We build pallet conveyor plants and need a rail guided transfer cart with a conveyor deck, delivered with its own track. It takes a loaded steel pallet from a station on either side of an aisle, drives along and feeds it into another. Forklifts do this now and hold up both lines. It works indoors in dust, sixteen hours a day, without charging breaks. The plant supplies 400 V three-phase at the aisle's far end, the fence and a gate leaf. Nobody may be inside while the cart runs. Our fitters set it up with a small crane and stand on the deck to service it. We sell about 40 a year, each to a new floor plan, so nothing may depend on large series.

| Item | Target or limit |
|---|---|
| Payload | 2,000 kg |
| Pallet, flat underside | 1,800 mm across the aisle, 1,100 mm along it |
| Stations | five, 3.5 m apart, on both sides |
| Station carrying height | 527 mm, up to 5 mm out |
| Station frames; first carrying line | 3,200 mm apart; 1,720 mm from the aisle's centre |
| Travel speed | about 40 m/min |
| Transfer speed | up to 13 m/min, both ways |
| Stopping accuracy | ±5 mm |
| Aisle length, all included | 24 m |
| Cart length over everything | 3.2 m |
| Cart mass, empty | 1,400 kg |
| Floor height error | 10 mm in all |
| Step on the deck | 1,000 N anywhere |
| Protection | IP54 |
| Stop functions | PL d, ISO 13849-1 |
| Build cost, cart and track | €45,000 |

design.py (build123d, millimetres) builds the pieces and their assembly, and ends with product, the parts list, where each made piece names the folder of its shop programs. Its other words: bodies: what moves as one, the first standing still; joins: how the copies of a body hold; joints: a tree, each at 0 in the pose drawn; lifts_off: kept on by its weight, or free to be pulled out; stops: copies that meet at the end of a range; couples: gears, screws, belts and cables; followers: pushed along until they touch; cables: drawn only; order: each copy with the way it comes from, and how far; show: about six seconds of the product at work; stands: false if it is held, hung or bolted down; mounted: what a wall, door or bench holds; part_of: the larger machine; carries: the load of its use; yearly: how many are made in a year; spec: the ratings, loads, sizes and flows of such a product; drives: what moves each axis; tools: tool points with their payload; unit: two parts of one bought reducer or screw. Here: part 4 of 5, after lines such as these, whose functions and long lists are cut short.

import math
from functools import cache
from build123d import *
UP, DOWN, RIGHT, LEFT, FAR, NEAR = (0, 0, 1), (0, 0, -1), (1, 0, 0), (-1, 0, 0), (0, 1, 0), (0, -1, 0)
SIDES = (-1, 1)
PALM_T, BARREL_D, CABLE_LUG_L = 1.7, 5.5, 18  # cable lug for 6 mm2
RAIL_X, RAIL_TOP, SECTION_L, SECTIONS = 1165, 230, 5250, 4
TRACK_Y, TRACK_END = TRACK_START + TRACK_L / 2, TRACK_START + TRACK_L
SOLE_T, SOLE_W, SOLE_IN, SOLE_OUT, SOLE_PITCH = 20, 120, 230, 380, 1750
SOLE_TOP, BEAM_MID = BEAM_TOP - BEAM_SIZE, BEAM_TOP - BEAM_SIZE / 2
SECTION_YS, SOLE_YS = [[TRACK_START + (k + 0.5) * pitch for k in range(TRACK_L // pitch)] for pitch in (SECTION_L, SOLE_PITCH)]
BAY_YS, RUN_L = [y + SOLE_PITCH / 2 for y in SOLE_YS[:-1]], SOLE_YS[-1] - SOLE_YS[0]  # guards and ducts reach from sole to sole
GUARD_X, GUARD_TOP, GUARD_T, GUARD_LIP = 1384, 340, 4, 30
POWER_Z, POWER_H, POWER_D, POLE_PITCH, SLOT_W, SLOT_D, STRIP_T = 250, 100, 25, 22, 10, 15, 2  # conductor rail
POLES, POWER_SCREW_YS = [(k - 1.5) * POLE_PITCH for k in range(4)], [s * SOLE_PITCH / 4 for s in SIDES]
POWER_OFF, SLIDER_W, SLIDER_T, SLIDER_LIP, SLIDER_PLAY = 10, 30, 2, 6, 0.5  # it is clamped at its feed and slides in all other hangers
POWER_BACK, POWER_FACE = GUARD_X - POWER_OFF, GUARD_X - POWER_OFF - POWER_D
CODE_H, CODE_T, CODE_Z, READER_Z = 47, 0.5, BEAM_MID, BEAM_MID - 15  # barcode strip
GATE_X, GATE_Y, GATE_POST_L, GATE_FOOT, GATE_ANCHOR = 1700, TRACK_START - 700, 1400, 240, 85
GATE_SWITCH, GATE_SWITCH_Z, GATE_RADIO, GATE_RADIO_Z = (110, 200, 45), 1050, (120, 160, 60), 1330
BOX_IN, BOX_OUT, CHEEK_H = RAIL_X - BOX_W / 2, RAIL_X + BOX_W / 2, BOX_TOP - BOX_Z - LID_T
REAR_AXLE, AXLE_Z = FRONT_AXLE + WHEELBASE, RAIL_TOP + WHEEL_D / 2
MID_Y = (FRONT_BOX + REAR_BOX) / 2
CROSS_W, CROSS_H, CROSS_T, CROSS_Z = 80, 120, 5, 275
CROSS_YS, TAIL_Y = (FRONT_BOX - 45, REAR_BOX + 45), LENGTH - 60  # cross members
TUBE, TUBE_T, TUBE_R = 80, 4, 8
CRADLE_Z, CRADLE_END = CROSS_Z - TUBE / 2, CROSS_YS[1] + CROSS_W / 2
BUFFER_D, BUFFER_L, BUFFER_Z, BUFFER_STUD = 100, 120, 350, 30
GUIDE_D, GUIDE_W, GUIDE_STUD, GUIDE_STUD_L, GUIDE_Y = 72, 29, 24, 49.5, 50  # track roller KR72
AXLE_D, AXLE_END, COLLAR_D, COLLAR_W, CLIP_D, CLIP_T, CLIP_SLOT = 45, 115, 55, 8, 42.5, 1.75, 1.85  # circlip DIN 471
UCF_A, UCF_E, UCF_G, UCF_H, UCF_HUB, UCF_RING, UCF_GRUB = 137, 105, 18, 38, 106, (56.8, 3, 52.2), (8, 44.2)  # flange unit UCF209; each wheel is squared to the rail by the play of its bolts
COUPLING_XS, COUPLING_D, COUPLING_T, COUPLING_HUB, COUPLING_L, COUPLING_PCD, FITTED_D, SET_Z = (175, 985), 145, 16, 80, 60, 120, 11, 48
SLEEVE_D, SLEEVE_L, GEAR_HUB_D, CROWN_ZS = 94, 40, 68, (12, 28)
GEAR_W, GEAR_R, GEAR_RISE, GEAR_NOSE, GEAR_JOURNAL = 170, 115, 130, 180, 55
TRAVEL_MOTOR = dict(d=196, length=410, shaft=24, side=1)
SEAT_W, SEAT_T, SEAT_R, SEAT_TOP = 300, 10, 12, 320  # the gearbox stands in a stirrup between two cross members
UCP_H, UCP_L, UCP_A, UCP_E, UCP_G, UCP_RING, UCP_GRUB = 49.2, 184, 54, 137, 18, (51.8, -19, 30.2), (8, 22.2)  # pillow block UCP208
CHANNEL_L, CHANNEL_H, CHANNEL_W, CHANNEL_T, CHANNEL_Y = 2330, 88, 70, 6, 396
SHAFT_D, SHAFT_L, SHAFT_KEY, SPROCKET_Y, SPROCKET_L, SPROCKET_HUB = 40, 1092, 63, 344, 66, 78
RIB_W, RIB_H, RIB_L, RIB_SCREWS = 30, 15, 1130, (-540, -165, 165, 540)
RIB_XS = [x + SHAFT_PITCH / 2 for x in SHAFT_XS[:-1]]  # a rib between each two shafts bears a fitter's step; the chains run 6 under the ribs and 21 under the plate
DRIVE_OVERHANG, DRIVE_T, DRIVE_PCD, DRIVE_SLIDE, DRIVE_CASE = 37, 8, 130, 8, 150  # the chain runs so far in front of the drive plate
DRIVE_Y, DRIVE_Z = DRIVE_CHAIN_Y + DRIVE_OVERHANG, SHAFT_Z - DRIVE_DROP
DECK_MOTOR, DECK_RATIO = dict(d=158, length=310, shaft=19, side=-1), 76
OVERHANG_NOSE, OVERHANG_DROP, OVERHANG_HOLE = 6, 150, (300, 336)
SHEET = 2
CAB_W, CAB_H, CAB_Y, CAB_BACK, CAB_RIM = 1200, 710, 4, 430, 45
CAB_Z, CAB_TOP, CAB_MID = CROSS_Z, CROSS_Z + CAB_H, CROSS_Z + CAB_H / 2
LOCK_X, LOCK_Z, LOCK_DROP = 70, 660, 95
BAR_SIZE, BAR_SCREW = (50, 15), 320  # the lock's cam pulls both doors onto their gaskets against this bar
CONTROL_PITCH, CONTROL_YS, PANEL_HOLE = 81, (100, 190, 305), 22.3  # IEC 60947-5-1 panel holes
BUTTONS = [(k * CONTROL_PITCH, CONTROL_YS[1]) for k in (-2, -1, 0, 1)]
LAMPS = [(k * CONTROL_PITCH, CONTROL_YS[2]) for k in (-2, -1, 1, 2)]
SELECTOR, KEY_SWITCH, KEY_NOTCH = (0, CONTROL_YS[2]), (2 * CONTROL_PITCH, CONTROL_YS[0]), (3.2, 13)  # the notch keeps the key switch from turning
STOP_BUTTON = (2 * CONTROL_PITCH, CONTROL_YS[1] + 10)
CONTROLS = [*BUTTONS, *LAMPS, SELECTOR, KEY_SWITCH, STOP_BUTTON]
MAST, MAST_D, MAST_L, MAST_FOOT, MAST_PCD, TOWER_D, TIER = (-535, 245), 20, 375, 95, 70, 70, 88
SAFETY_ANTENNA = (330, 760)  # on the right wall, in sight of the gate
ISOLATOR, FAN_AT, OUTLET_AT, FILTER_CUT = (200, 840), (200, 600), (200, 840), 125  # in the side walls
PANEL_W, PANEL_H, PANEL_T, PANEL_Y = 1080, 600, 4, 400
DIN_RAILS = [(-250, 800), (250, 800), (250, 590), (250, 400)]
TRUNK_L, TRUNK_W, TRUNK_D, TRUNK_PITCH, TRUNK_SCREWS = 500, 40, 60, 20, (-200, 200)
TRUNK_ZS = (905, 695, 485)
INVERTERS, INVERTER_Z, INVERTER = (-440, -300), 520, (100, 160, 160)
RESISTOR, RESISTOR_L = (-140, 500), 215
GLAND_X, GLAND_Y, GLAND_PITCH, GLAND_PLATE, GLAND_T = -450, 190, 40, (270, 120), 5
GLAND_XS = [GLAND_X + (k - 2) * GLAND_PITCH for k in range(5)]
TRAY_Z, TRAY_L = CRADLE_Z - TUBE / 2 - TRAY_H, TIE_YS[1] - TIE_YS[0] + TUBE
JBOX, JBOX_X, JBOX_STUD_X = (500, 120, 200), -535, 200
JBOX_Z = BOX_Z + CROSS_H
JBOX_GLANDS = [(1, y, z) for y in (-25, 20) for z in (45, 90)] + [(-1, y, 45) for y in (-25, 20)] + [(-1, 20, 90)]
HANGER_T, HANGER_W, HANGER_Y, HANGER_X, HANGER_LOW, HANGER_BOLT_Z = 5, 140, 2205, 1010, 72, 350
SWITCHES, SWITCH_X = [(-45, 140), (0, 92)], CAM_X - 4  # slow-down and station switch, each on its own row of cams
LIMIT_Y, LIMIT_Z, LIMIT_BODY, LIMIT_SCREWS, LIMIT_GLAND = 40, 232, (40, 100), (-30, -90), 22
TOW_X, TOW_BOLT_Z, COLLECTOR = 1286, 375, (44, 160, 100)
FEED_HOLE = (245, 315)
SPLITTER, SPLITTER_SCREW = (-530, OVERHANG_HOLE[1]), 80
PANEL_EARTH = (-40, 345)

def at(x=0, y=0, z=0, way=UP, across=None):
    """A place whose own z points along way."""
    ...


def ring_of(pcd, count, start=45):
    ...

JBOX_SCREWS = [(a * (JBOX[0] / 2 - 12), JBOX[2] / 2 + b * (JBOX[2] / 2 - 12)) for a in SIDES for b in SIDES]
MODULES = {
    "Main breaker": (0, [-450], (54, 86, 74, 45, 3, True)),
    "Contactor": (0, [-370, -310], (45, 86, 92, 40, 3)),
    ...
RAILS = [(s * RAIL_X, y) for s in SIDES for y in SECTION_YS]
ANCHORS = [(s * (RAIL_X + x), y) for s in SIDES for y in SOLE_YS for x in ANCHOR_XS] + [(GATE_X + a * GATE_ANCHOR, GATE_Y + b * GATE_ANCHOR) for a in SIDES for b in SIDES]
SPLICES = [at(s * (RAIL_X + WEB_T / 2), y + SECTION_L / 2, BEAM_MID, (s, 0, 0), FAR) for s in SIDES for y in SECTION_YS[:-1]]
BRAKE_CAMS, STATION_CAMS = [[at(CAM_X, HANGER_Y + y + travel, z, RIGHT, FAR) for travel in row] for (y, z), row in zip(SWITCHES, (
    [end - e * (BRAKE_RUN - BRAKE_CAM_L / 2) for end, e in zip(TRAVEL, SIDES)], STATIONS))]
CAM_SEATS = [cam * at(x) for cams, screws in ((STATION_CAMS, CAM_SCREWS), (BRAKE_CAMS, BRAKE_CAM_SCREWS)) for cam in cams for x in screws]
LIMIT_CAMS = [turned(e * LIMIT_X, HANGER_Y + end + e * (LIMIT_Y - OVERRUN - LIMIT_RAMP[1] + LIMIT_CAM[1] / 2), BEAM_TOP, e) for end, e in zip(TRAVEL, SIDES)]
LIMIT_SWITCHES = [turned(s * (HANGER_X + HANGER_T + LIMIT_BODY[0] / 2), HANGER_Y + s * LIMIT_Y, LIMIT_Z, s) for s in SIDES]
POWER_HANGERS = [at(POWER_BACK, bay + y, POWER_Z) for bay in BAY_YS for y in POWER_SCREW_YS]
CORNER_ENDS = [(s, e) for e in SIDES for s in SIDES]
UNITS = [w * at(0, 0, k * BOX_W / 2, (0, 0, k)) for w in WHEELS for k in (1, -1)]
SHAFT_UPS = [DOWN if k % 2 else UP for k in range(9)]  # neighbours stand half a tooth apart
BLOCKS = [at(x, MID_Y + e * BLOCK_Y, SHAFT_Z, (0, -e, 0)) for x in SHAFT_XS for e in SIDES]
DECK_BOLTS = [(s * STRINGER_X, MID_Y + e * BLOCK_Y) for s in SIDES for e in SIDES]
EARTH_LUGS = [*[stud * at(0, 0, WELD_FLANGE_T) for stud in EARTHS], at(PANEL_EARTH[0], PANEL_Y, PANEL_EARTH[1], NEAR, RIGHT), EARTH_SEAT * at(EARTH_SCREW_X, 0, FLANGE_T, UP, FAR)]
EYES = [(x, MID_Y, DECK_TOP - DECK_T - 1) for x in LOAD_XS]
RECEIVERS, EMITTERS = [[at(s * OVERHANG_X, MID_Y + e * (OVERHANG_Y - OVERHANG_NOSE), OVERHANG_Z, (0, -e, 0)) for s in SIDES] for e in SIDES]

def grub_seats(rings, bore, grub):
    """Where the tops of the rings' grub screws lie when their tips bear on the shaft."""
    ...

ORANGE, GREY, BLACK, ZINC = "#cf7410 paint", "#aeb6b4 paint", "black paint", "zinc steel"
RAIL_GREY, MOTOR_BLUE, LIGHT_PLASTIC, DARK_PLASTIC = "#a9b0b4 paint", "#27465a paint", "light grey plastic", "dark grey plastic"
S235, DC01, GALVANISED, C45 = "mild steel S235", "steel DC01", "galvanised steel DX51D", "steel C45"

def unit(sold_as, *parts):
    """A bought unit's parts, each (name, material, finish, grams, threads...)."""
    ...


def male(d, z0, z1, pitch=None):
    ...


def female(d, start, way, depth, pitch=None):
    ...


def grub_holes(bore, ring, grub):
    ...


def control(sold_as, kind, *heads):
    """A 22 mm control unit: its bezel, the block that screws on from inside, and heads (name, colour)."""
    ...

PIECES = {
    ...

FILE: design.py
    **unit("gear coupling, flexible half, flange 145, bore 45 H7 with keyway, 1,900 N m",
           ("Coupling gear hub", C45, "blackened steel", 1100, female(8, (GEAR_HUB_D / 2, 0, SET_Z), LEFT, 7)), ("Coupling sleeve", C45, "blackened steel", 1800)),
    **unit("heavy conveyor roller 76 x 1,110, sealed bearings 6305, through axle 25 with flats 18, 1,500 kg", ("Gap roller", "steel", BLACK, 9000), ("Gap roller axle", "steel", "bright steel", 4450)),
    **unit("square flange ball bearing unit UCF209", ("Flange unit housing", "cast iron", "green paint", 1950),
           ("Flange unit inner ring", "bearing steel 100Cr6", "bright steel", 330, *grub_holes(AXLE_D, UCF_RING, UCF_GRUB))),
    **unit("pillow block ball bearing unit UCP208", ("Pillow block housing", "cast iron", "green paint", 1720),
           ("Pillow block inner ring", "bearing steel 100Cr6", "bright steel", 280, *grub_holes(SHAFT_D, UCP_RING, UCP_GRUB))),
    **unit("stud type track roller bearing KR72 PP, M24 x 1.5", ("Guide roller stud", "bearing steel 100Cr6", "bright steel", 420, male(24, 20, GUIDE_STUD_L, 1.5)), ("Guide roller", "bearing steel 100Cr6", "bright steel", 600)),
    **unit("heavy duty drive wheel 250 x 70, polyurethane 92 Shore A bonded to cast iron, bore 45 H7 with keyway, 1,700 kg",
           ("Wheel core", "cast iron", GREY, 6700), ("Tyre", "polyurethane", "#a58f88 plastic", 1430)),
    **unit("cellular polyurethane crane buffer 100 x 120, stud M12 x 30", ("Buffer", "polyurethane", "#9c8438 plastic", 650, male(12, 0, -BUFFER_STUD))),
    **unit("double sprocket for two chains 16B-1, 13 teeth, bore 40, keyway 12", ("Double sprocket", C45, "steel", 2600, female(8, (SPROCKET_HUB / 2, 0, 0), LEFT, 15))),
    **unit("double sprocket for two chains 16B-1, 13 teeth, long hub, bore 40, keyway 12", ("Middle sprocket", C45, "steel", 2850, female(8, (SPROCKET_HUB / 2, 0, 0), LEFT, 15))),
    **unit("sprocket 16B-1, 13 teeth, bore 40, keyway 12", ("Drive sprocket", C45, "steel", 2500, female(8, (SPROCKET_HUB / 2, 0, 0), LEFT, 15))),
    **unit("roller chain 16B-1, simplex, loop of 34 pitches with its joining link", ("Deck chain", "steel", "blackened steel", 2340)),
    **unit("roller chain 16B-1, simplex, loop of 30 pitches with its joining link", ("Drive chain", "steel", "blackened steel", 2060)),
    # The 10 N m brake stops the laden cart at 0.9 m/s2, so the pallet stays put even on oily wheels.
    **unit("foot-mounted helical-bevel gearbox 28:1, double output shaft 45, with brake motor 400 V 1.5 kW 1420 rpm, 10 N m spring brake and safety encoder",
           ("Travel gearcase", "aluminium", MOTOR_BLUE, 18000), ("Travel output shaft", "steel", "steel", 12500), ("Travel layshaft", "steel", "steel", 5000),
           ("Travel stator", "aluminium", MOTOR_BLUE, 13500), ("Travel rotor", "steel", "steel", 6000), ("Travel brake", "steel", "blackened steel", 3400),
           ("Travel encoder", "aluminium", "black plastic", 300), ("Travel fan cowl", "steel", MOTOR_BLUE, 900)),
    **unit("in-line helical gearbox 76:1, shaft 40, with brake motor 400 V 0.55 kW 1400 rpm and 5 N m spring brake",
           ("Deck gearcase", "cast iron", MOTOR_BLUE, 9000, *[female(10, (x, y, 0), UP, 20) for x, y in ring_of(DRIVE_PCD, 4)]), ("Deck output shaft", "steel", "steel", 4600),
           ("Deck stator", "aluminium", MOTOR_BLUE, 6500), ("Deck rotor", "steel", "steel", 2800), ("Deck brake", "steel", "blackened steel", 1900), ("Deck fan cowl", "steel", MOTOR_BLUE, 500)),
    **unit("insulated conductor rail, 4 poles, 400 V 60 A, IP2X, 19.25 m with end feed, end cap and hangers",
           ("Conductor rail", "PVC", DARK_PLASTIC, 29000), ("Conductor strip", "copper", "copper", 3400), ("Conductor end cap", "PVC", DARK_PLASTIC, 60),
           *[(name, "steel", ZINC, 90, female(6, (POWER_OFF, 0, 0), LEFT, POWER_OFF - play)) for name, play in (("Sliding hanger", SLIDER_PLAY), ("Fixed hanger", 0))]),
    **unit("double current collector, 4 poles, 8 sprung carbon shoes, 400 V 40 A", ("Current collector", "PA6-GF30", DARK_PLASTIC, 1100, *[female(8, (0, s * 45, 0), RIGHT, 24) for s in SIDES])),
    **unit("self-adhesive barcode tape 47 mm", ("Barcode strip", "PET", "white plastic", 670)),
    **unit("barcode position sensor 24 V 4 W, SSI output", ("Barcode reader", "aluminium", "red paint", 450, *[female(5, (0, s * 35, 0), RIGHT, 14) for s in SIDES])),
    **unit("diffuse photoelectric sensor M18, 24 V, with M12 plug", ("Photocell", "brass", "nickel", 80, male(18, 0, -60, 1))),
    **unit("through-beam safety light barrier M18, type 4, 10 m, output on with light, emitter with test input, 24 V, with M12 plugs",
           *[(name, "brass", "nickel", 80, male(18, 0, -60, 1)) for name in ("Barrier emitter", "Barrier receiver")]),
    **unit("inductive proximity sensor M18, 8 mm, 24 V, with M12 plug", ("Proximity switch", "brass", "nickel", 80, male(18, 0, -60, 1))),
    **unit("safety limit switch, sprung roller lever 45, 2 NC contacts with positive opening at 35 degrees, swing 80 degrees, 24 V",
           ("Limit switch", "zinc", "red paint", 330, *[female(5, (-LIMIT_BODY[0] / 2, y, 0), RIGHT, 10) for y in LIMIT_SCREWS]), ("Limit lever", "steel", "bright steel", 75)),
    **unit("coded gate interlock with guard locking and padlock hasp, 2 safety outputs, emergency stop button with 2 NC contacts and reset button, PL e, IP65, 24 V",
           ("Gate switch", "PA6-GF30", "yellow plastic", 900), ("Gate stop button", "PC", "#9c1420 plastic", 8), ("Gate reset button", "PC", "#2c5aa8 plastic", 8)),
    **unit("two-way safety radio, fixed station with antenna, two-channel inputs, reset input, lock output, PL d, IP65, 24 V 4 W", ("Gate radio", "PC", "yellow plastic", 700)),
    **unit("M12 sensor splitter, 6 ways, with plugs", ("Sensor splitter", "PA6", "yellow plastic", 210)),
    **unit("steel terminal box 500 x 200 x 120, IP66, with 40 terminals",
           ("Terminal box", "steel", GREY, 4600, *[female(5, (x, JBOX[1] / 2, z), NEAR, 8) for x, z in JBOX_SCREWS]), ("Terminal box lid", "steel", GREY, 1300)),
    **unit("cable gland M20 x 1.5, cable 6 to 13 mm, nylon, IP68", ("Cable gland", "PA6", LIGHT_PLASTIC, 13, male(20, 0, -11, 1.5))),
    "Grommet": {"bought": "rubber grommet for a 25 mm hole, 25 x 16, 10 mm panel", "material": "rubber", "finish": "black rubber", "grams": 5},
    **unit("weld-on hinge 12 x 60, three knuckles, with a knurled drive-in pin",
           ("Hinge frame leaf", S235, GREY, 70), ("Hinge door leaf", S235, GREY, 34), ("Hinge pin", "stainless steel 304", "stainless steel", 14)),
    **unit("cabinet cam lock with key-locking lever handle, quarter turn", ("Lock body", "zinc", "#7d8886 paint", 130, male(22, 0, -18, 1.5), female(5, (0, -LOCK_DROP, 0), UP, 7)),
           ("Lock handle", "zinc", "#5d6866 paint", 110), ("Lock cam", "steel", ZINC, 40)),
    **control("push button 22 mm with metal bezel and contact block, 24 V", "Button", ("Reset button", "#f0d8b0 plastic"), ("Jog button", "#c8ccce plastic")),
    **control("LED signal lamp 22 mm with metal bezel, 24 V 0.5 W", "Lamp", ("Status lamp", "#4a4f63 plastic"), ("Power lamp", "white plastic"), ("Fault lamp", "#7a1622 plastic")),
    **control("selector switch 22 mm with metal bezel and contact block, 24 V", "Selector", ("Selector knob", "black plastic")),
    **control("key switch 22 mm, spring return, key comes out only at rest, 2 NO contacts, 24 V", "Key switch", ("Service key", "black plastic")),
    **control("emergency stop button 22 mm, head 40, twist release, 2 NC contacts, 24 V", "Stop", ("Stop button", "#9c1420 plastic")),
    **unit("stack light 70 mm, LED 24 V 5 W, with buzzer, pole and foot",
           ("Stack light foot", "PC", "black plastic", 90, *[female(5, (x, y, 0), UP, 12) for x, y in ring_of(MAST_PCD, 4)]), ("Stack light pole", "aluminium", "aluminium", 115),
           ("Stack light base", "PC", "#8e9c98 plastic", 130), ("Stack light buzzer", "PC", "#10241c plastic", 110), ("Green lamp", "PC", "#35e884 plastic", 90),
           ("Amber lamp", "PC", "#8a6a10 plastic", 90), ("Stack light cap", "PC", "#5a4a20 plastic", 20)),
    **unit("hinged stub antenna 2.4 GHz, M12 base", ("Antenna", "PC", "black plastic", 20, male(12, 0, -12, 1))),
    **unit("hinged stub antenna 868 MHz, M12 base", ("Safety antenna", "PC", "black plastic", 20, male(12, 0, -12, 1))),
    **unit("main isolator switch, 3 poles, 400 V 25 A, 22 mm fixing", ("Isolator knob", "PA6", "red plastic", 50, male(22, 0, -16, 1.5)),
           ("Isolator body", "PA6", DARK_PLASTIC, 170, female(22, (0, 0, 0), DOWN, 15, 1.5))),
    **unit("filter fan 24 V 5 W, 55 m3/h, snap-in, cut-out 125", ("Filter fan", "ABS V0", LIGHT_PLASTIC, 550)),
    **unit("outlet filter, snap-in, cut-out 125", ("Outlet filter", "ABS V0", LIGHT_PLASTIC, 170)),
    **unit("top-hat mounting rail EN 60715 35 x 7.5, 480 long", ("Mounting rail", "steel", ZINC, 165)),
    **unit("slotted wire duct 40 x 60, 500 long, with lid", ("Wire duct", "PVC", "grey plastic", 130), ("Wire duct lid", "PVC", "grey plastic", 55)),
    **unit("frequency inverter 400 V 2.2 kW 5.5 A, with safe torque off, safely limited speed, encoder input and brake chopper", ("Travel inverter", "PC-ABS V0", DARK_PLASTIC, 1900)),
    **unit("frequency inverter 400 V 0.75 kW 2.3 A, with safe torque off", ("Deck inverter", "PC-ABS V0", DARK_PLASTIC, 1700)),
    **unit("braking resistor 200 ohm 300 W, aluminium case, with thermal switch", ("Braking resistor", "aluminium", "aluminium", 650)),
    **unit("circuit breaker, 3 poles, 400 V C16", ("Main breaker", "PA6 V0", "white plastic", 360)),
    **unit("safety contactor, 3 poles, 400 V 12 A, coil 24 V, with mirror contact", ("Contactor", "PA6 V0", DARK_PLASTIC, 480)),
    **unit("motor circuit breaker, 3 poles, 400 V 6.3 A", ("Motor breaker", "PA6 V0", LIGHT_PLASTIC, 280)),
    **unit("rail power supply 400 V to 24 V 10 A 240 W", ("Power supply", "aluminium", "aluminium", 1000)),
    **unit("PLC 24 V with Ethernet and fieldbus", ("PLC", "PC-ABS V0", "#3c4a52 plastic", 420)),
    **unit("PLC module, 16 inputs and 16 outputs 24 V", ("IO module", "PC-ABS V0", "#3c4a52 plastic", 310)),
    **unit("PLC module, SSI input for an absolute position sensor, 24 V", ("SSI module", "PC-ABS V0", "#3c4a52 plastic", 130)),
    **unit("configurable safety relay 24 V, 20 safe inputs, test outputs for type 4 light barriers, 4 two-channel safety outputs and monitored manual reset, PL e", ("Safety relay", "PC-ABS V0", "yellow plastic", 330)),
    **unit("two-way safety radio, mobile station for the rail, two-channel safety output that drops after 100 ms without signal, reset output, PL d, 24 V 4 W", ("Safety radio", "PC-ABS V0", "yellow plastic", 380)),
    **unit("industrial wireless client 24 V", ("Wireless client", "aluminium", "#2c5a8a paint", 400)),
    **unit("circuit breaker, 2 poles, 24 V C6", ("Control breaker", "PA6 V0", "white plastic", 240)),
    **unit("brake relay 24 V 10 A with socket", ("Brake relay", "PA6 V0", "orange plastic", 90)),
    **unit("terminal block strip for the rail, 8 ways of 4 mm2, with earth", ("Power terminals", "PA6 V0", "#3a66b0 plastic", 110)),
    **unit("terminal block strip for the rail, 40 ways of 2.5 mm2", ("Signal terminals", "PA6 V0", LIGHT_PLASTIC, 340)),
}
PIECES["Floor anchor"]["hosted"] = True


# ---------------------------------------------------------------- order of assembly, joins and bodies

def n(name, first, last=None):
    return [f"{name}-{k}" for k in range(first, (last or first) + 1)]


def one(*names):
    return [f"{name}-1" for name in names]


def put(names, way=None, travel=0):
    return {"put": names, **({"from": list(way), "travel": travel} if way else {})}


def route(names, *moves):
    return {"put": names, "path": [list(move) for move in moves]}


def group(name, *steps):
    return {"group": name, "steps": list(steps)}


def joined(how, firsts, seconds):
    """Pairs two lists off; a single copy goes with each of the other list."""
    count = max(len(firsts), len(seconds))
    return [[firsts[k * len(firsts) // count], seconds[k * len(seconds) // count], how] for k in range(count)]


def screwed_in(name, first, seats):
    """A step for each of some grub screws, along its own axis."""
    return [put(n(name, first + k), Plane(seat).z_dir, 120) for k, seat in enumerate(seats)]


def coupled(k, heads):
    """The bolts and nuts of a coupling whose bolt heads lie toward heads along x: the upper pair from above, the lower from below."""
    return [route([f"{name}-{4 * k - j}" for j in pair], (heads * draw, 0, 0), (0, 0, rise))
            for name, draw in (("Coupling bolt", 55), ("Coupling nut", -22)) for pair, rise in (((0, 3), 250), ((1, 2), -250))]


def back(way):
    return tuple(-v for v in way)


ORDER, JOINS, BODIES = [], [], {}
TRAVEL_DRIVE = one("Travel gearcase", "Travel output shaft", "Travel layshaft", "Travel stator", "Travel rotor", "Travel brake", "Travel encoder", "Travel fan cowl")
DECK_DRIVE = one("Deck gearcase", "Deck output shaft", "Deck stator", "Deck rotor", "Deck brake", "Deck fan cowl")
STACK_LIGHT = one("Stack light foot", "Stack light pole", "Stack light base", "Stack light buzzer", "Green lamp", "Amber lamp", "Stack light cap")
CONTROL_COUNTS = {"Button": len(BUTTONS), "Lamp": len(LAMPS), "Selector": 1, "Key switch": 1, "Stop": 1}
BEZELS, CONTACT_BLOCKS = [[c for kind, count in CONTROL_COUNTS.items() for c in n(f"{kind} {part}", 1, count)] for part in ("bezel", "contact block")]
HEADS = [*one("Reset button"), *n("Jog button", 1, 3), *n("Status lamp", 1, 2), *one("Power lamp", "Fault lamp", "Selector knob", "Service key", "Stop button")]

# The chassis: two sides, then what lies between them. MAG fillet welds.
for k, (side, inward) in enumerate((("left", RIGHT), ("right", LEFT)), 1):
    member, walls, caps = n("Side member", k), n("Bulkhead", k) + n("Bulkhead", k + 2), n("Box cap", k) + n("Box cap", k + 2)
    outer, inner = n("Front cheek", k) + n("Rear outer cheek", k), n("Front cheek", k + 2) + n("Rear inner cheek", k)
    tops, bosses = n("Front box top", k) + n("Rear box top", k), n("Cover boss", 2 * k - 1, 2 * k)
    ORDER.append(group(f"{side} side", put(member), put(outer, back(inward), 60), put(walls + caps, inward, 150), put(inner, inward, 60), put(tops, UP, 40), put(bosses, UP, 40)))
    for pair in ((member, outer), (member, walls), (outer, walls), (outer, caps), (inner, walls), (inner, caps), (tops, outer), (tops, inner), (tops[:1], bosses)):
        JOINS += joined("weld", *pair)
    JOINS += joined("weld", n("Cross member", 1, 2), inner) + joined("weld", n("Cross member", 3), inner[1:])
    JOINS += joined("weld", n("Stringer", k), n("Cross member", 1, 2) + n("Cradle tie", 1, 2) + one("Front beam") + n("Cover post", 2 * k - 1, 2 * k))
    JOINS += joined("weld", n("Stringer", k), n("Beam cap", k + 2) + n("Deck sleeve", 2 * k - 1, 2 * k)) + joined("weld", one("Front beam", "Cradle tie"), n("Cabinet sleeve", 2 * k - 1, 2 * k))
JOINS += joined("weld", one("Front beam"), n("Beam cap", 1, 2)) + joined("weld", n("Cross member", 1, 2), n("Lifting lug", 1, 4))
JOINS += joined("weld", one("Gearbox seat"), n("Cross member", 2, 3) + n("Cradle tie", 2))
JOINS += joined("weld", n("Cross member", 2), n("Chassis stud", 1, 6)) + joined("weld", n("Cross member", 3), n("Chassis stud", 7, 8))
JOINS += joined("weld", n("Cradle tie", 1, 2), n("Chassis stud", 9, 12)) + joined("weld", n("Cross member", 1), n("Earth stud", 5))
ORDER.append(group("chassis", put(["@left side"]), put(n("Cross member", 1, 3), RIGHT, 200), put(["@right side"], RIGHT, 200), put(n("Stringer", 1, 2), DOWN, 100),
                   put(n("Cradle tie", 1, 2), DOWN, 100), put(one("Front beam"), NEAR, 100), put(n("Beam cap", 1), LEFT, 40), put(n("Beam cap", 2), RIGHT, 40),
                   put(n("Beam cap", 3, 4), FAR, 40), put(n("Deck sleeve", 1, 4) + n("Cabinet sleeve", 1, 4), DOWN, 100),
                   put(n("Lifting lug", 1, 4) + n("Cover post", 1, 4), UP, 220), put(one("Gearbox seat"), DOWN, 150),
                   put(n("Chassis stud", 1, 8) + n("Earth stud", 5), UP, 100), put(n("Chassis stud", 9, 12), DOWN, 30)))

# Wheel sets and corner brackets
for k, (s, e) in enumerate(CORNER_ENDS, 1):
    out, axle_copy = (s, 0, 0), n("Idler axle", k) if k < 3 else n("Drive axle", k - 2)
    rings = n("Flange unit inner ring", 2 * k - 1, 2 * k)
    coupling = [put(n("Coupling key", k - 2), UP, 30), put(n("Coupling hub", k - 2), back(out), 80), put(n("Coupling set screw", k - 2), UP, 30)] if k > 2 else []
    ORDER.append(group(f"wheel set {k}", put(axle_copy), put(n("Wheel key", k), UP, 30), put(n("Wheel core", k) + n("Tyre", k), out, 170), put(n("Wheel circlip", k), out, 100),
                       put(n("Flange unit housing", 2 * k - 1) + rings[:1], out, 80), put(n("Flange unit housing", 2 * k) + rings[1:], back(out), 140),
                       *screwed_in("Flange unit grub screw", 4 * k - 3, grub_seats(UNITS[2 * k - 2:2 * k], AXLE_D, UCF_GRUB)), *coupling))
    turning = axle_copy + rings + n("Flange unit grub screw", 4 * k - 3, 4 * k) + [f"{name}-{k}" for name in ("Wheel key", "Wheel core", "Tyre", "Wheel circlip")]
    BODIES.setdefault(("left idler", "right idler", "drive axle", "drive axle")[k - 1], []).extend(turning)
    rollers = [put(n("Guide roller stud", g) + n("Guide roller", g), DOWN, 80) for g in (2 * k - 1, 2 * k)]
    shelf = n("Left corner shelf" if s < 0 else "Right corner shelf", (k + 1) // 2)
    post = n("Buffer post", k - 2) + n("Buffer seat", k - 2) if k > 2 else []
    ORDER.append(group(f"corner {k}", put(n("Corner plate", k)), put(shelf, (0, e, 0), 60), *[put([c], FAR, 110) for c in post], put(n("Guide spacer", 2 * k - 1, 2 * k), DOWN, 30), *rollers,
                       put(n("Guide roller nut", 2 * k - 1, 2 * k), UP, 220)))
    JOINS += joined("weld", n("Corner plate", k), shelf + post[:1])
JOINS += joined("weld", n("Buffer post", 1, 2), n("Buffer seat", 1, 2))
BODIES.update({f"guide roller {k}": n("Guide roller", k) for k in range(1, 9)})

# The gearmotor gets its two cross shafts on a bench
for k, (out, inward) in enumerate(((LEFT, RIGHT), (RIGHT, LEFT)), 1):
    ORDER.append(group(f"cross shaft {k}", put(n("Cross shaft", k)), put(n("Coupling key", k + 4) + n("Coupling key", k + 6), UP, 30),
                       *[put(n("Coupling gear hub", j) + n("Coupling sleeve", j), way, 80) for j, way in ((k, out), (k + 2, inward))],
                       put(n("Coupling set screw", k + 4) + n("Coupling set screw", k + 6), UP, 60)))
ORDER.append(group("travel drive", put(TRAVEL_DRIVE), put(n("Coupling key", 3, 4), UP, 30), *[step for k, out in ((3, LEFT), (4, RIGHT)) for step in (
    put(n("Coupling hub", k), out, 80), put(n("Coupling set screw", k), UP, 60), put([f"@cross shaft {k - 2}"], out, 60), *coupled(k, out[0]))]))
BODIES["drive axle"] += one("Travel output shaft") + [c for name, count in (("Cross shaft", 2), ("Coupling hub", 4), ("Coupling gear hub", 4), ("Coupling sleeve", 4), (
    "Coupling key", 8), ("Coupling set screw", 8), ("Coupling bolt", 16), ("Coupling nut", 16)) for c in n(name, 1, count)]
BODIES.update({"travel layshaft": one("Travel layshaft"), "travel rotor": one("Travel rotor")})

# The deck is built on a bench
RIBS = len(RIB_XS)
for k, up in enumerate(SHAFT_UPS, 1):
    shaft = one("Middle shaft") if k == 5 else n("Deck shaft", k - (k > 5))
    pair = (2 * k - 1, 2 * k)
    if k == 5:
        sprockets = [put(n("Drive key", 1, 2), up, 30), put(one("Middle sprocket"), FAR, 270), put(n("Drive sprocket", 1), NEAR, 270), put(n("Drive set screw", 1, 2), up, 60)]
    else:
        sprockets = [put(n(name, k - (k > 5)), way, travel) for name, way, travel in (("Sprocket key", up, 30), ("Double sprocket", FAR, 250), ("Sprocket set screw", up, 40))]
    steps = [put(shaft), *sprockets,
             *[put(n("Pillow block housing", j) + n("Pillow block inner ring", j), way, 150) for j, way in zip(pair, (NEAR, FAR))],
             *screwed_in("Pillow block grub screw", 4 * k - 3, grub_seats(BLOCKS[2 * k - 2:2 * k], SHAFT_D, UCP_GRUB)), put(n("Deck wheel key", *pair), up, 60),
             *[put(n("Deck wheel", j), way, 90) for j, way in zip(pair, (NEAR, FAR))], put(n("Deck wheel set screw", *pair), up, 100)]
    ORDER.append(group(f"shaft {k}", *steps))
    BODIES[f"deck shaft {k}"] = [c for step in steps for c in step["put"] if "housing" not in c]
BODIES.update({"deck output": ["Deck output shaft-1", "Drive sprocket-2", "Drive key-3", "Drive set screw-3"], "deck rotor": one("Deck rotor")})
for e in (1, 2):
    JOINS += joined("weld", n("Deck channel", e), n("Deck strut", 1, 4) + n("Deck post", 1, 2 * RIBS)[e - 1::2])
JOINS += joined("weld", n("Deck rib", 1, RIBS), n("Deck post", 1, 2 * RIBS)) + joined("weld", n("Deck rib", 3) + n("Deck rib", RIBS - 2), n("Sensor tab", 1, 2)) + joined("weld", one("Drive plate"), n("Deck strut", 2, 3))
ORDER.append(group("deck", put(n("Deck channel", 1)), put(n("Deck strut", 1, 4), FAR, 100), put(one("Drive plate"), DOWN, 250), put(n("Deck channel", 2), FAR, 100),
                   put(n("Deck post", 1, 2 * RIBS), UP, 100), put(n("Deck rib", 1, RIBS), UP, 50), put(n("Sensor tab", 1, 2), DOWN, 30),
                   route(DECK_DRIVE, (0, 120, 0), (0, 0, -300)), put(n("Deck drive bolt", 1, 4), NEAR, 40), put(n("Drive key", 3), DOWN, 150),
                   route(n("Drive sprocket", 2), (0, -85, 0), (0, 0, -200)), put(n("Drive set screw", 3), DOWN, 150),
                   *[route([f"@shaft {k}"], (0, 0, 25), (0, 0, 200)) for k in range(1, 10)],
                   put(n("Pillow block bolt", 1, 36), UP, 150), *[route(n("Pillow block nut", 1, 36)[j::4], (0, 0, -52), (0, 150 * (j // 2 * 2 - 1), 0)) for j in range(4)],
                   {"put": n("Deck chain", 1, 8) + one("Drive chain"), "in_place": "wound"},  # each is laid round its sprockets and closed by a joining link
                   put(one("Sensor splitter"), FAR, 60), put(n("Splitter screw", 1, 2), FAR, 60),
                   put(n("Photocell", 1, 2), UP, 100), put(n("Photocell nut", 1, 2), DOWN, 250), put(n("Photocell nut", 3, 4), UP, 60)))

ORDER += [group(f"bracket {k}", put(n("Bracket foot", k)), put(n("Bracket arm", k), way, 40), put(n("Overhang tab", k), FAR if k % 2 == 0 else NEAR, 40)) for k, way in enumerate((LEFT, LEFT, RIGHT, RIGHT), 1)]
BODIES.update({f"gap roller {k}": n("Gap roller", k) for k in (1, 2)})
JOINS += joined("weld", n("Bracket foot", 1, 4), n("Bracket arm", 1, 4)) + joined("weld", n("Bracket foot", 1, 4), n("Overhang tab", 1, 4))

ORDER += [group("left hanger", put(n("Sensor hanger", 1)), put(one("Barcode reader", "Limit switch", "Limit lever"), LEFT, 80), put(n("Reader screw", 1, 2) + n("Limit switch screw", 1, 2), RIGHT, 40)),
          group("right hanger", put(n("Sensor hanger", 2)), put(n("Proximity switch", 1, 2), LEFT, 80), put(n("Switch nut", 1, 2), LEFT, 80), put(n("Switch nut", 3, 4), RIGHT, 80),
                put(n("Limit switch", 2) + n("Limit lever", 2), RIGHT, 80), put(n("Limit switch screw", 3, 4), LEFT, 40)),
          group("collector", put(one("Tow arm")), put(one("Current collector"), RIGHT, 60), put(n("Collector bolt", 1, 2), LEFT, 100))]
FINAL_LIMITS = ("near limit", "far limit")
BODIES.update({name: n("Limit lever", k) for k, name in enumerate(FINAL_LIMITS, 1)})

# The cabinet is welded, fitted out and wired before it goes on the cart
OUT, EARTH_SET = (0, -500, 0), ("Earth stud", "Earth lug", "Earth nut")
RAIL_UNITS = {rail: [c for name, (r, xs, _) in MODULES.items() if r == rail for c in n(name, 1, len(xs))] for rail in range(len(DIN_RAILS))}
ORDER += [
    group("back plate", put(one("Back plate")), put(n("Mounting rail", 1, 4), NEAR, 30), put(n("Wire duct", 1, 5)[::2], NEAR, 80), put(n("Wire duct", 1, 5)[1::2], NEAR, 80),
          put(one("Travel inverter", "Deck inverter", "Braking resistor"), NEAR, 200), put(n("Panel screw", 1, 32), NEAR, 220),
          put(one("Earth screw"), FAR, 30), put(n("Earth lug", 9), NEAR, 30), put(n("Earth nut", 9), NEAR, 30),
          put([c for units in RAIL_UNITS.values() for c in units], NEAR, 220), put(n("Wire duct lid", 1, 5)[::2], NEAR, 150), put(n("Wire duct lid", 1, 5)[1::2], NEAR, 150)),
    group("gland plate", put(one("Gland plate")), put(n("Cable gland", 1, 5), DOWN, 40), put(n("Gland nut", 1, 5), UP, 40), put(one("Gland gasket"), UP, 20), put(n("Gland plate washer", 1, 4), UP, 20)),
    group("cabinet", put(one("Cabinet pan")), put(n("Panel spacer", 1, 4), NEAR, 450), put(n("Earth stud", 1, 3), UP, 30), put(n("Earth stud", 4), FAR, 30),
          put(one("Cabinet shell"), UP, 750), put(one("Cabinet frame"), NEAR, 40), put(n("Hinge frame leaf", 1, 2), LEFT, 40), put(n("Hinge frame leaf", 3, 4), RIGHT, 40),
          *[step for name in ("Earth lug", "Earth nut") for step in (route(n(name, 1, 3), (0, 0, 70), OUT), put(n(name, 4), FAR, 30))],
          put(["@gland plate"], DOWN, 60), route(n("Gland plate screw", 1, 4), (0, 0, 100), (100, 0, 0), OUT),
          put(BEZELS + HEADS, UP, 50), route(CONTACT_BLOCKS, (0, 0, -120), OUT),
          put(STACK_LIGHT, UP, 60), route(n("Stack light screw", 1, 4), (0, 0, -100), (100, 0, 0), OUT), put(one("Antenna"), UP, 40), route(one("Antenna nut"), (0, 0, -100), OUT),
          put(one("Safety antenna"), RIGHT, 40), route(n("Antenna nut", 2), (-100, 0, 0), OUT),
          put(["@back plate"], NEAR, 500), put(n("Back plate bolt", 1, 4), NEAR, 500), put(one("Isolator knob", "Filter fan"), LEFT, 100),
          route(one("Isolator body"), (80, 0, 0), OUT), put(one("Outlet filter"), RIGHT, 60),
          {**put(one("Centre bar"), NEAR, 60), "turn": {"at": [0, 0, CAB_MID], "axis": list(FAR), "angle": 90}}, put(n("Centre bar screw", 1, 4), NEAR, 40), put(one("Door gasket"), NEAR, 40)),
    group("left door", put(one("Left door")), put(one("Lap strip"), RIGHT, 30), put(n("Hinge door leaf", 1, 2), LEFT, 30),
          *[put(n(name, 6), FAR, 30) for name in EARTH_SET], put(one("Door seal"), NEAR, 30)),
    group("right door", put(one("Right door")), put(one("Door stiffener"), FAR, 30), put(n("Hinge door leaf", 3, 4), RIGHT, 30), *[put(n(name, 7), FAR, 30) for name in EARTH_SET],
          put(one("Lock body", "Lock handle"), NEAR, 60), put(one("Lock nut", "Lock screw"), FAR, 60), put(one("Lock cam"), FAR, 30)),
]
JOINS += joined("weld", one("Cabinet pan"), one("Cabinet shell", "Cabinet frame") + n("Panel spacer", 1, 4)) + joined("weld", one("Cabinet shell"), one("Cabinet frame") + n("Hinge frame leaf", 1, 4))
JOINS += joined("weld", one("Left door", "Right door"), n("Hinge door leaf", 1, 4)) + joined("weld", one("Left door", "Right door"), one("Lap strip", "Door stiffener")) + joined("glue", one("Cabinet frame"), one("Door gasket"))
JOINS += joined("weld", one("Cabinet pan"), n("Earth stud", 1, 4)) + joined("weld", one("Left door", "Right door"), n("Earth stud", 6, 7))
JOINS += joined("glue", one("Lap strip", "Gland plate"), one("Door seal", "Gland gasket"))
JOINS += joined("snap", one("Cabinet shell"), one("Filter fan", "Outlet filter"))
JOINS += joined("snap", n("Wire duct", 1, 5), n("Wire duct lid", 1, 5))
JOINS += [join for rail, units in RAIL_UNITS.items() for join in joined("snap", n("Mounting rail", rail + 1), units)]
BODIES.update({"left door": one("Left door", "Lap strip", "Door seal") + n("Hinge door leaf", 1, 2) + [f"{name}-6" for name in EARTH_SET],
               "right door": one("Right door", "Door stiffener", "Lock body", "Lock nut", "Lock screw") + n("Hinge door leaf", 3, 4) + [f"{name}-7" for name in EARTH_SET],
               "lock": one("Lock handle", "Lock cam")})

CART = [put(["@chassis"])]
for k, (s, e) in enumerate(CORNER_ENDS, 1):
    CART += [put([f"@wheel set {k}"], DOWN, 320), put(n("Flange unit bolt", 8 * k - 7, 8 * k - 4), (s, 0, 0), 60),
             route(n("Flange unit bolt", 8 * k - 3, 8 * k - 2), (-40 * s, 0, 0), (0, 0, -250)), route(n("Flange unit bolt", 8 * k - 1, 8 * k), (-40 * s, 0, 0), (0, 0, 250))]
CART += [put(["@travel drive"], UP, 300), put(n("Gearbox bolt", 1, 4), UP, 260), put(n("Gearbox nut", 1, 4), DOWN, 60),
         *coupled(1, 1), *coupled(2, -1), put(n("Shaft guard", 1, 2), UP, 200), put(n("Shaft guard nut", 1, 6), UP, 100),
         put(["@deck"], UP, 420), put(n("Deck bolt", 1, 4), DOWN, 130),  # the nuts go in between two wheels
         *[route(n("Deck nut", k), (0, 0, 28), (math.copysign(RIB_XS[-2], x) - x, 0, 0), (0, math.copysign(150, y - MID_Y), 0), (0, 0, 250)) for k, (x, y) in enumerate(DECK_BOLTS, 1)],
         put(["@collector"], RIGHT, 100), put(n("Tow arm bolt", 1, 2), RIGHT, 150), put(n("Grommet", 1, 2), LEFT, 40), put(n("Grommet", 3, 5), RIGHT, 40),
         *[step for k, out in ((1, LEFT), (2, RIGHT)) for step in (  # the near bracket, the roller, then the far bracket over its axle
             put([f"@bracket {2 * k - 1}"], out, 60), put(n("Bracket bolt", 8 * k - 7, 8 * k - 4), out, 180), route(n("Gap roller", k) + n("Gap roller axle", k), (0, 25, 0), (0, 0, 120)),
             route([f"@bracket {2 * k}"], (0, 25, 0), (60 * out[0], 0, 0)), put(n("Bracket bolt", 8 * k - 3, 8 * k), out, 180))],
         *[step for name, k, out in (("Barrier receiver", 1, NEAR), ("Barrier emitter", 3, FAR)) for step in (
             put(n(name, 1, 2), out, 40), put(n("Barrier nut", k + 4, k + 5), out, 90), put(n("Barrier nut", k, k + 1), back(out), 20))],
         put(one("Terminal box"), UP, 100), route(n("Terminal box nut", 1, 2), (0, 0, 50), (0, 150, 0)), put(n("Cable gland", 6, 9), RIGHT, 40), put(n("Cable gland", 10, 12), LEFT, 40),
         route(n("Gland nut", 6, 9), (-60, 0, 0), (0, 150, 0)), route(n("Gland nut", 10, 12), (60, 0, 0), (0, 150, 0)), put(one("Terminal box lid"), FAR, 40), put(n("Lid screw", 1, 4), FAR, 40),
         put(["@cabinet"], UP, 300), put(n("Cabinet bolt", 1, 4), DOWN, 130), route(n("Cabinet nut", 1, 4), (0, 0, 55), OUT),
         put(n("Earth lug", 5), UP, 100), put(n("Earth nut", 5), UP, 100), put(one("Cable tray"), DOWN, 80), put(n("Tray nut", 1, 4), DOWN, 80),
         put(["@left door"], NEAR, 100),
         {**route(["@right door"], (20, 0, 0), (0, -100, 0)), "turn": {"at": [BAR_SIZE[0] / 2, CAB_Y + SHEET + BAR_SIZE[1], CAB_MID], "axis": list(UP), "angle": -2}},
         put(n("Hinge pin", 1, 4), UP, 70), put(one("Deck plate"), UP, 100), put(n("Deck plate screw", 1, RIBS * len(RIB_SCREWS)), UP, 60)]
ORDER.append(group("cart", *CART))

# The cart is craned by its four lugs. What would cover them, or has to pass close to the rails, goes on once it stands on the track.
ON_TRACK = [*[step for k, (_, e) in enumerate(CORNER_ENDS, 1) for step in (
    route([f"@corner {k}"], (0, 60 * e, 0), (0, 0, 300)), put(n("Corner bolt", 4 * k - 3, 4 * k), (0, e, 0), 250), put(n("Buffer", k), (0, e, 0), 130))],
    put(["@left hanger"], RIGHT, 120), put(["@right hanger"], LEFT, 120), put(n("Hanger bolt", 1, 2), RIGHT, 60), put(n("Hanger bolt", 3, 4), LEFT, 60),
    route(one("Left housing", "Right housing"), (0, 0, 215), (0, -700, 0)), put(n("Housing screw", 1, 8), UP, 60)]
CART_COPIES = [c for steps in (*[aside["steps"] for aside in ORDER], ON_TRACK) for step in steps for c in step["put"] if c[0] != "@"]
BODIES = {"track": one("Running bar"), "chassis": [c for c in CART_COPIES if not any(c in moving for moving in BODIES.values())], **BODIES}

# The rails' sections are welded in the shop
SOLES, SOLES_EACH, END_SECTIONS = 2 * len(SOLE_YS), SECTION_L // SOLE_PITCH, (1, SECTIONS, SECTIONS + 1, 2 * SECTIONS)
for k, (x, y) in enumerate(RAILS, 1):
    soles, beam, bar = n("Sole plate", SOLES_EACH * (k - 1) + 1, SOLES_EACH * k), n("Rail beam", k), n("Running bar", k)
    steps = [put(beam), put(soles, DOWN, 50), put(bar, UP, 50)]
    JOINS += joined("weld", beam, soles + bar)
    cams = [f"{name}-{j}" for name, places in (("Cam block", CAM_SEATS), ("Limit cam", LIMIT_CAMS))
            for j, cam in enumerate(places, 1) if cam.position.X * x > 0 and abs(cam.position.Y - y) < SECTION_L / 2]
    if cams:
        steps += [put(cams, LEFT if x > 0 else RIGHT, 100)]
        JOINS += joined("weld", beam, cams)
    if x > 0:
        posts = n("Guard post", SOLES_EACH * (k - SECTIONS - 1) + 1, SOLES_EACH * (k - SECTIONS))
        plate = one("Earth plate") * (y == SECTION_YS[0])
        steps += [put(posts + plate, UP, 50)]
        JOINS += joined("weld", soles + beam * len(plate), posts + plate)
    if k in END_SECTIONS:
        gusset, face = [n(name, END_SECTIONS.index(k) + 1) for name in ("Stop gusset", "Stop face")]
        steps += [put(gusset, UP, 50), put(face, FAR if y < TRACK_Y else NEAR, 50)]
        JOINS += joined("weld", gusset, bar + face)
    if y > SECTION_YS[0]:  # spliced and butt welded to the section before it
        JOINS += joined("weld", n("Running bar", k - 1) + n("Rail beam", k - 1), bar + beam) + joined("weld", n("Splice plate", k - 1 - (x > 0)), n("Rail beam", k - 1, k))
    ORDER.append(group(f"section {k}", *steps))
JOINS += joined("weld", n("Sole plate", SOLES), n("Earth stud", 8)) + joined("glue", n("Rail beam", 1, SECTIONS), one("Barcode strip"))
ORDER.append(group("gate post", put(one("Gate foot")), put(one("Gate post"), UP, 50), put(n("Beam cap", 5), UP, 30),
                   put(one("Gate switch", "Gate stop button", "Gate reset button"), NEAR, 80), put(one("Gate radio"), NEAR, 80), put(n("Gate screw", 1, 4), NEAR, 80)))
JOINS += joined("weld", one("Gate post"), one("Gate foot") + n("Beam cap", 5))

# On site: the sections are set on their anchors, the cams are shimmed to a gauge on the running bar, the cart is lowered on, and the conductor rail is brought up to the collector
POWER_RAIL = one("Conductor rail", "Conductor end cap", "Fixed hanger") + n("Conductor strip", 1, len(POLES)) + n("Sliding hanger", 1, len(POWER_HANGERS) - 1)
ORDER += [put(n("Floor anchor", 1, len(ANCHORS))), put(n("Levelling nut", 1, len(ANCHORS)), UP, 80), *[put([f"@section {k}"], UP, 450) for k in range(1, len(RAILS) + 1)],
          put(["@gate post"], UP, 100), put(n("Anchor nut", 1, len(ANCHORS)), UP, 100), put(n("Splice plate", 1, SECTIONS - 1), LEFT, 100), put(n("Splice plate", SECTIONS, len(SPLICES)), RIGHT, 100),
          put(n("Cam shim", 1, len(CAM_SEATS)), LEFT, 60), put(n("Switch cam", 1, len(STATION_CAMS)) + n("Braking cam", 1, len(BRAKE_CAMS)), LEFT, 60), put(n("Cam screw", 1, len(CAM_SEATS)), LEFT, 60),
          put(one("Barcode strip"), RIGHT, 100), put(n("Track duct", 1, len(BAY_YS)), UP, 250), put(n("Duct bolt", 1, 4 * len(BAY_YS)), UP, 250),
          put(n("Earth lug", len(EARTH_LUGS)), UP, 30), put(n("Earth screw", 2), UP, 30), put(["@cart"], UP, 500), *ON_TRACK,
          put(POWER_RAIL, RIGHT, 200), put(n("Conductor guard", 1, len(BAY_YS)), RIGHT, 200),
          put(n("Guard bolt", 1, 4 * len(BAY_YS)), RIGHT, 60), put(n("Conductor screw", 1, len(POWER_HANGERS)), RIGHT, 60), *[put(n(name, 8), UP, 30) for name in EARTH_SET]]


# ---------------------------------------------------------------- cables

def cable(d, finish, *corners, body="chassis", ends_on=None):
    """A cable along straight runs between corners, bent at four diameters. Its last run may lie on another body."""
    points = [Vector(c) for c in corners]
    ways = [(b - a).normalized() for a, b in zip(points, points[1:])]
    marks = [(points[0], ways[0])]
    for corner, before, after in zip(points[1:], ways, ways[1:]):
        lead = 4 * d * math.tan(math.radians(before.get_angle(after)) / 2)
        marks += [(corner - before * lead, before), (corner + after * lead, after)]
    marks.append((points[-1], ways[-1]))
    marks = [m for k, m in enumerate(marks) if k == 0 or (m[0] - marks[k - 1][0]).dot(m[1]) > 1]
    bodies = [body] * (len(marks) - 2) + [ends_on or body] * 2
    return {"d": d, "finish": finish, "through": [[on, [round(v, 1) for v in p], [round(v, 3) for v in way]] for on, (p, way) in zip(bodies, marks)]}


def from_lug(k, run=30):
    """The first two corners of a wire that leaves an earth lug."""
    return [tuple((EARTH_LUGS[k - 1] * at(x, 0, BARREL_D / 2)).position) for x in (CABLE_LUG_L, CABLE_LUG_L + run)]


def top(name, copy=0, shift=0, end=1):
    """The x and z of a rail unit's upper terminals."""
    rail, xs, sizes = MODULES[name]
    return xs[copy] + shift, DIN_RAILS[rail][1] + end * sizes[1] / 2


def foot(name, copy=0, shift=0):
    return top(name, copy, shift, -1)


def wire(d, finish, start, end, duct, depth, lane=0):
    """From one terminal to another through a wire duct, depth in front of the back plate."""
    y, z = PANEL_Y - depth, TRUNK_ZS[duct] + lane
    return cable(d, finish, (start[0], y, start[1]), (start[0], y, z), (end[0], y, z), (end[0], y, end[1]))


def roof_wire(d, start, slot, depth, high, *tail):
    y, z = PANEL_Y - depth, TRUNK_ZS[0] + 4
    return cable(d, CONTROL, (start[0], y, start[1]), (start[0], y, z), (slot, y, z), (slot, y, high), *tail)


def control_wire(k, x, y):
    slot, high = TRUNK_PITCH * round((x + 30) / TRUNK_PITCH) + 10, CAB_TOP - 28 - 7 * CONTROL_YS.index(min(CONTROL_YS, key=lambda row: abs(row - y)))
    safety = {STOP_BUTTON: 0, KEY_SWITCH: 20}  # two channels each
    start = top("Safety relay", 0, safety[x, y]) if (x, y) in safety else top("IO module", 1, 20 * (k % 2))
    return roof_wire(3, start, slot, 14 + 3.5 * k, high, (slot, y, high), (x + 15, y, high))


def in_tray(lane):
    return (GLAND_XS[lane], GLAND_Y, TRAY_Z + 9)


def to_splitter(x, port, run):
    """The last corners of a photocell's lead."""
    return (x, PORT_Y + run, SPLITTER[1]), (SPLITTER[0] + port, PORT_Y + run, SPLITTER[1]), (SPLITTER[0] + port, PORT_Y, SPLITTER[1])


def from_barrier(eye, port, run):
    """A light barrier's lead: down behind its tab, under the bracket and in through the side member."""
    x, y, z = (eye * at(0, 0, -85)).position
    s, e, (hole, low) = math.copysign(1, x), math.copysign(1, y - MID_Y), OVERHANG_HOLE
    inside = [(s * (BOX_OUT - 45), MID_Y + hole, low), *to_splitter(s * (BOX_OUT - 45), port, run)] if e > 0 else to_splitter(x, port, run)[1:]
    return cable(5, SIGNAL, (x, y, z), (x, y + 30 * e, z), (x, y + 30 * e, low), (x, MID_Y + e * hole, low), *inside)


def from_limit(k):
    """The first two corners of a final limit's lead."""
    return [tuple((LIMIT_SWITCHES[k] * at(0, -LIMIT_BODY[1] - LIMIT_GLAND - run)).position) for run in (0, 35)]


def to_terminals(gland, x):
    """The last corners of a cable that enters the terminal box."""
    _, y, z = JBOX_GLANDS[gland]
    return (JBOX_X + x, TAIL_Y + y, JBOX_Z + z), (JBOX_X + x, TAIL_Y + y, JBOX_Z + 120)


POWER, CONTROL, MOTOR, SIGNAL, EARTH = "black rubber", "blue plastic", "orange rubber", "grey rubber", "green plastic"
LOW, FEED_Y, INVERTER_TOP, INVERTER_FOOT = TRAY_Z + 9, MID_Y + FEED_HOLE[0], INVERTER_Z + INVERTER[1] / 2, INVERTER_Z - INVERTER[1] / 2
DECK_BOX_Y, TRAVEL_BOX_Y, ENCODER_Y = DRIVE_Y + DRIVE_T + DRIVE_CASE + 84, REAR_AXLE + GEAR_NOSE + 58, REAR_AXLE + GEAR_NOSE + TRAVEL_MOTOR["length"] - 30
PORT_Y, MOTOR_Z, COLLECTOR_X, TERMINALS_Z = MID_Y - CHANNEL_Y + 40, AXLE_Z + GEAR_RISE, TOW_X + COLLECTOR[0] / 2, foot("Signal terminals")[1]
FEED_X, RUN_END, BREAKER_Z, SWITCH_RUN_Y = POWER_BACK - 12, SOLE_YS[-1], top("Control breaker")[1], TAIL_Y - 48
NEAR_RUN, GATE_LEAD_Y = MID_Y - OVERHANG_HOLE[0] - PORT_Y, GATE_Y - TUBE / 2 - 25
RADIO_AT = (top("Safety radio")[0] + MODULES["Safety radio"][2][0] / 2, SAFETY_ANTENNA[0], DIN_RAILS[2][1])
CABLES = [
    cable(12, POWER, (FEED_X, RUN_END, POWER_Z), (FEED_X, RUN_END + 130, POWER_Z), (FEED_X, RUN_END + 130, 6), (GUARD_X + 100, RUN_END + 130, 6), body="track"),
    cable(4, EARTH, *from_lug(8, 62), (FEED_X, RUN_END + 80, SOLE_TOP + 4), (FEED_X, RUN_END + 80, POWER_Z + POLES[0]), (FEED_X, RUN_END, POWER_Z + POLES[0]), body="track"),
    cable(4, EARTH, *from_lug(10, 100), (*from_lug(10, 100)[1][:2], 2), (GUARD_X + 100, from_lug(10, 100)[1][1], 2), body="track"),
    cable(12, POWER, (COLLECTOR_X, MID_Y + COLLECTOR[1] / 2, POWER_Z), (COLLECTOR_X, MID_Y + 130, POWER_Z), (COLLECTOR_X, FEED_Y, FEED_HOLE[1]), (BOX_IN, FEED_Y, FEED_HOLE[1]),
          (BOX_IN - 100, FEED_Y, CROSS_Z + 8), (GLAND_XS[2], FEED_Y, CROSS_Z + 8), (GLAND_XS[2], FEED_Y, LOW), in_tray(2), (GLAND_XS[2], GLAND_Y, ISOLATOR[1]), (72 - CAB_W / 2, GLAND_Y, ISOLATOR[1])),
    cable(11, MOTOR, (INVERTERS[0], 300, INVERTER_FOOT), (INVERTERS[0], 300, 400), (GLAND_XS[0], GLAND_Y, 345), in_tray(0), (GLAND_XS[0], CRADLE_END + 55, LOW), (GLAND_XS[0], CRADLE_END + 55, 255),
          (150, CRADLE_END + 55, 255), (150, TRAVEL_BOX_Y, 255), (150, TRAVEL_BOX_Y, MOTOR_Z - 0.28 * TRAVEL_MOTOR["d"])),
    cable(9, MOTOR, (INVERTERS[1], 300, INVERTER_FOOT), (INVERTERS[1], 300, 385), (GLAND_XS[1], GLAND_Y, 325), in_tray(1), (GLAND_XS[1], DECK_BOX_Y, LOW), (GLAND_XS[1], DECK_BOX_Y, DRIVE_Z + 10),
          (-0.94 * DECK_MOTOR["d"], DECK_BOX_Y, DRIVE_Z + 10)),
    cable(9, SIGNAL, (230, 365, TERMINALS_Z), (230, 365, 325), (GLAND_XS[3], GLAND_Y, 325), in_tray(3), (GLAND_XS[3], TAIL_Y - 80, LOW), (GLAND_XS[3], TAIL_Y - 80, 330), (-900, TAIL_Y - 80, 330),
          (-900, TAIL_Y - 25, JBOX_Z + 45), *to_terminals(4, -100)),
    cable(7, SIGNAL, (330, 365, TERMINALS_Z), (330, 365, 310), (GLAND_XS[4], GLAND_Y - 12, 310), (GLAND_XS[4], GLAND_Y, 280), in_tray(4), (GLAND_XS[4], PORT_Y + 40, LOW),
          *to_splitter(GLAND_XS[4], 60, 40)),
    *[cable(5, SIGNAL, (x, y, z - 85), (x, y, SPLITTER[1]), *to_splitter(x, port, run)) for (x, y, z), port, run in zip(EYES, (-20, 0), (NEAR_RUN + 52, NEAR_RUN + 36))],
    *[from_barrier(eye, port, NEAR_RUN + run) for eye, port, run in zip(RECEIVERS + EMITTERS, (-60, 40, -40, 20), (0, 0, 20, 20))],
    *[cable(6, SIGNAL, *lead, (850 + 15 * k, *lead[-1][1:]), (850 + 15 * k, SWITCH_RUN_Y, SEAT_TOP + 12 + 10 * k), (12 * k - 150, SWITCH_RUN_Y, SEAT_TOP + 12 + 10 * k),
            (12 * k - 150, SWITCH_RUN_Y, JBOX_Z + JBOX_GLANDS[k][2]), (-225, TAIL_Y + JBOX_GLANDS[k][1], JBOX_Z + JBOX_GLANDS[k][2]), *to_terminals(k, 60 + 20 * k))
      for k, lead in enumerate([from_limit(1), *[[(SWITCH_X - 85, HANGER_Y + y, z)] for y, z in SWITCHES[::-1]]])],
    cable(6, SIGNAL, *from_limit(0), (-960, *from_limit(0)[1][1:]), (-960, TAIL_Y + 50, LIMIT_Z), (-960, TAIL_Y + 50, JBOX_Z + 90), (-880, TAIL_Y + 20, JBOX_Z + 90), *to_terminals(6, -80)),
    cable(7, SIGNAL, (GATE_X - 25, GATE_LEAD_Y, GATE_SWITCH_Z + GATE_SWITCH[1] / 2), (GATE_X - 25, GATE_LEAD_Y, GATE_RADIO_Z - GATE_RADIO[1] / 2), body="track"),
    cable(6, POWER, (GATE_X + 46, GATE_LEAD_Y, GATE_RADIO_Z - GATE_RADIO[1] / 2), (GATE_X + 46, GATE_LEAD_Y, 1215), (GATE_X + 46, GATE_Y, 1170), (GATE_X + 46, GATE_Y, SOLE_TOP + 4),
          (GATE_X + 160, GATE_Y, SOLE_TOP + 4), (GATE_X + 200, GATE_Y, 3), (GATE_X + 260, GATE_Y, 3), body="track"),
    cable(6, SIGNAL, (-29, ENCODER_Y, MOTOR_Z), (-170, ENCODER_Y, MOTOR_Z), (-170, TAIL_Y + 20, JBOX_Z + 90), *to_terminals(3, 114)),
    cable(6, SIGNAL, (-HANGER_X - 25, HANGER_Y + 48, CODE_Z), (-HANGER_X - 25, TAIL_Y + 50, CODE_Z), (-HANGER_X - 25, TAIL_Y + 50, JBOX_Z + 45), (-880, TAIL_Y + 20, JBOX_Z + 45), *to_terminals(5, -60)),

    cable(5, POWER, (-550, 215, ISOLATOR[1] - 35), (-550, 215, 732), (foot("Main breaker")[0], 215, 732), (foot("Main breaker")[0], 360, 732), (foot("Main breaker")[0], 360, foot("Main breaker")[1])),
    wire(5, POWER, top("Main breaker"), top("Contactor", 0), 0, 45), wire(5, POWER, foot("Contactor", 0), foot("Contactor", 1), 1, 50),
    wire(5, POWER, top("Contactor", 1), top("Motor breaker", 0), 0, 45), wire(5, POWER, top("Contactor", 1), top("Motor breaker", 1), 0, 35),
    wire(5, POWER, foot("Motor breaker", 0), (INVERTERS[0] - 30, INVERTER_TOP), 1, 43), wire(5, POWER, foot("Motor breaker", 1), (INVERTERS[1] - 30, INVERTER_TOP), 1, 50),
    wire(4, POWER, top("Main breaker"), top("Power supply"), 0, 25, -8), wire(4, POWER, (INVERTERS[0] + 10, INVERTER_TOP), (RESISTOR[0] - 10, RESISTOR[1] + RESISTOR_L / 2 - 18), 1, 26, -4),
    wire(4, CONTROL, foot("Power supply", 0, 20), top("Power terminals", 0, -20), 2, 40),
    cable(4, CONTROL, (foot("Control breaker")[0], 365, top("Power terminals")[1]), (foot("Control breaker")[0], 365, foot("Control breaker")[1])),
    wire(3, CONTROL, top("Control breaker"), foot("PLC", 0, 40), 1, 40, -6), wire(3, CONTROL, top("Control breaker"), foot("Safety relay", 0, -20), 1, 34, -6),
    wire(3, CONTROL, top("Control breaker"), foot("Wireless client"), 1, 28, -6), wire(4, SIGNAL, top("PLC"), top("Wireless client", 0, -20), 0, 45, -10),
    wire(4, SIGNAL, foot("PLC", 0, -40), (INVERTERS[0] - 10, INVERTER_TOP), 1, 36, 6), wire(4, SIGNAL, foot("PLC", 0, -20), (INVERTERS[1] + 10, INVERTER_TOP), 1, 30, 6),
    *[wire(3, CONTROL, top("Control breaker"), foot("IO module", k, -20), 1, 16 + 6 * k, -10) for k in (0, 1)],
    wire(4, SIGNAL, top("PLC", 0, 40), top("IO module", 0, -20), 0, 52, -10), wire(4, SIGNAL, top("IO module", 0, 20), top("IO module", 1, -20), 0, 52, -10),
    *[wire(3, CONTROL, foot("Safety relay"), foot("Contactor", k), 1, 14 + 5 * k, 10) for k in (0, 1)],
    *[wire(3, CONTROL, foot("Safety relay"), (x + 30, INVERTER_TOP), 1, 24 + 24 * k, 15) for k, x in enumerate(INVERTERS)],
    wire(3, CONTROL, top("Safety relay", 0, -20), top("IO module", 1), 0, 16, -10), wire(4, SIGNAL, foot("Safety relay", 0, 20), top("Signal terminals", 0, 80), 1, 28),
    wire(4, SIGNAL, top("IO module", 1, 20), top("SSI module"), 0, 52, -10), wire(5, SIGNAL, foot("SSI module"), top("Signal terminals"), 1, 46),
    wire(3, CONTROL, foot("IO module", 0), top("Brake relay", 0), 1, 46), wire(3, CONTROL, foot("IO module", 1), top("Brake relay", 1), 1, 46),
    *[wire(3, CONTROL, foot("Safety relay", 0, 20), top("Brake relay", k), 1, 52 - 16 * k, 12) for k in (0, 1)],
    *[wire(3, CONTROL, foot("Brake relay", k), top("Power terminals", 0, 20), 2, 24 + 12 * k) for k in (0, 1)],
    *[cable(4, CONTROL, (70 + 10 * k, 365, TERMINALS_Z), (70 + 10 * k, 365, 345 - 8 * k), (x + 30, 365, 345 - 8 * k), (x + 30, 365, INVERTER_FOOT)) for k, x in enumerate(INVERTERS)],
    wire(6, SIGNAL, foot("IO module", 0, 20), top("Signal terminals", 0, 40), 1, 20), wire(6, SIGNAL, foot("IO module", 1, 20), top("Signal terminals", 0, 100), 1, 40),
    cable(5, SIGNAL, (190, 372, TERMINALS_Z), (190, 372, 312), (INVERTERS[0] - 30, 372, 312), (INVERTERS[0] - 30, 372, INVERTER_FOOT)),
    cable(4, EARTH, (-550, 185, ISOLATOR[1] - 35), (-550, 185, 715), (-505, 185, 715), (-505, 290, 715), (-505, 290, 298), (58, 290, 298), (58, 380, 298), (58, 380, TERMINALS_Z)),
    cable(4, EARTH, *from_lug(9), (45, 380, PANEL_EARTH[1]), (45, 380, TERMINALS_Z)), cable(4, EARTH, *from_lug(1), (95, 380, CAB_Z + 6), (95, 380, TERMINALS_Z)),
    cable(4, EARTH, *from_lug(4), (300, CROSS_YS[0], 410), *from_lug(5)[::-1]),
    *[cable(4, EARTH, *from_lug(2 + k), (s * 470, 118, 480), (s * 500, 40, 480), *from_lug(6 + k)[::-1], ends_on=door) for k, (s, door) in enumerate(zip(SIDES, ("left door", "right door")))],
    cable(3, CONTROL, (70, 350, BREAKER_Z), (70, 350, TRUNK_ZS[1] - 8), (-515, 350, TRUNK_ZS[1] - 8), (-515, FAN_AT[0], TRUNK_ZS[1] - 8), (-515, *FAN_AT), (62 - CAB_W / 2, *FAN_AT)),
    wire(3, CONTROL, top("Control breaker"), top("Safety radio", 0, -20), 1, 52, -12), wire(4, SIGNAL, top("Safety radio"), foot("Safety relay"), 1, 40, -12),
    wire(3, CONTROL, foot("IO module", 1), top("Safety radio", 0, 20), 1, 22, -12),
    cable(3, SIGNAL, RADIO_AT, (540, *RADIO_AT[1:]), (540, *SAFETY_ANTENNA), (CAB_W / 2 - 12, *SAFETY_ANTENNA)),
    *[control_wire(k, *p) for k, p in enumerate(CONTROLS)],
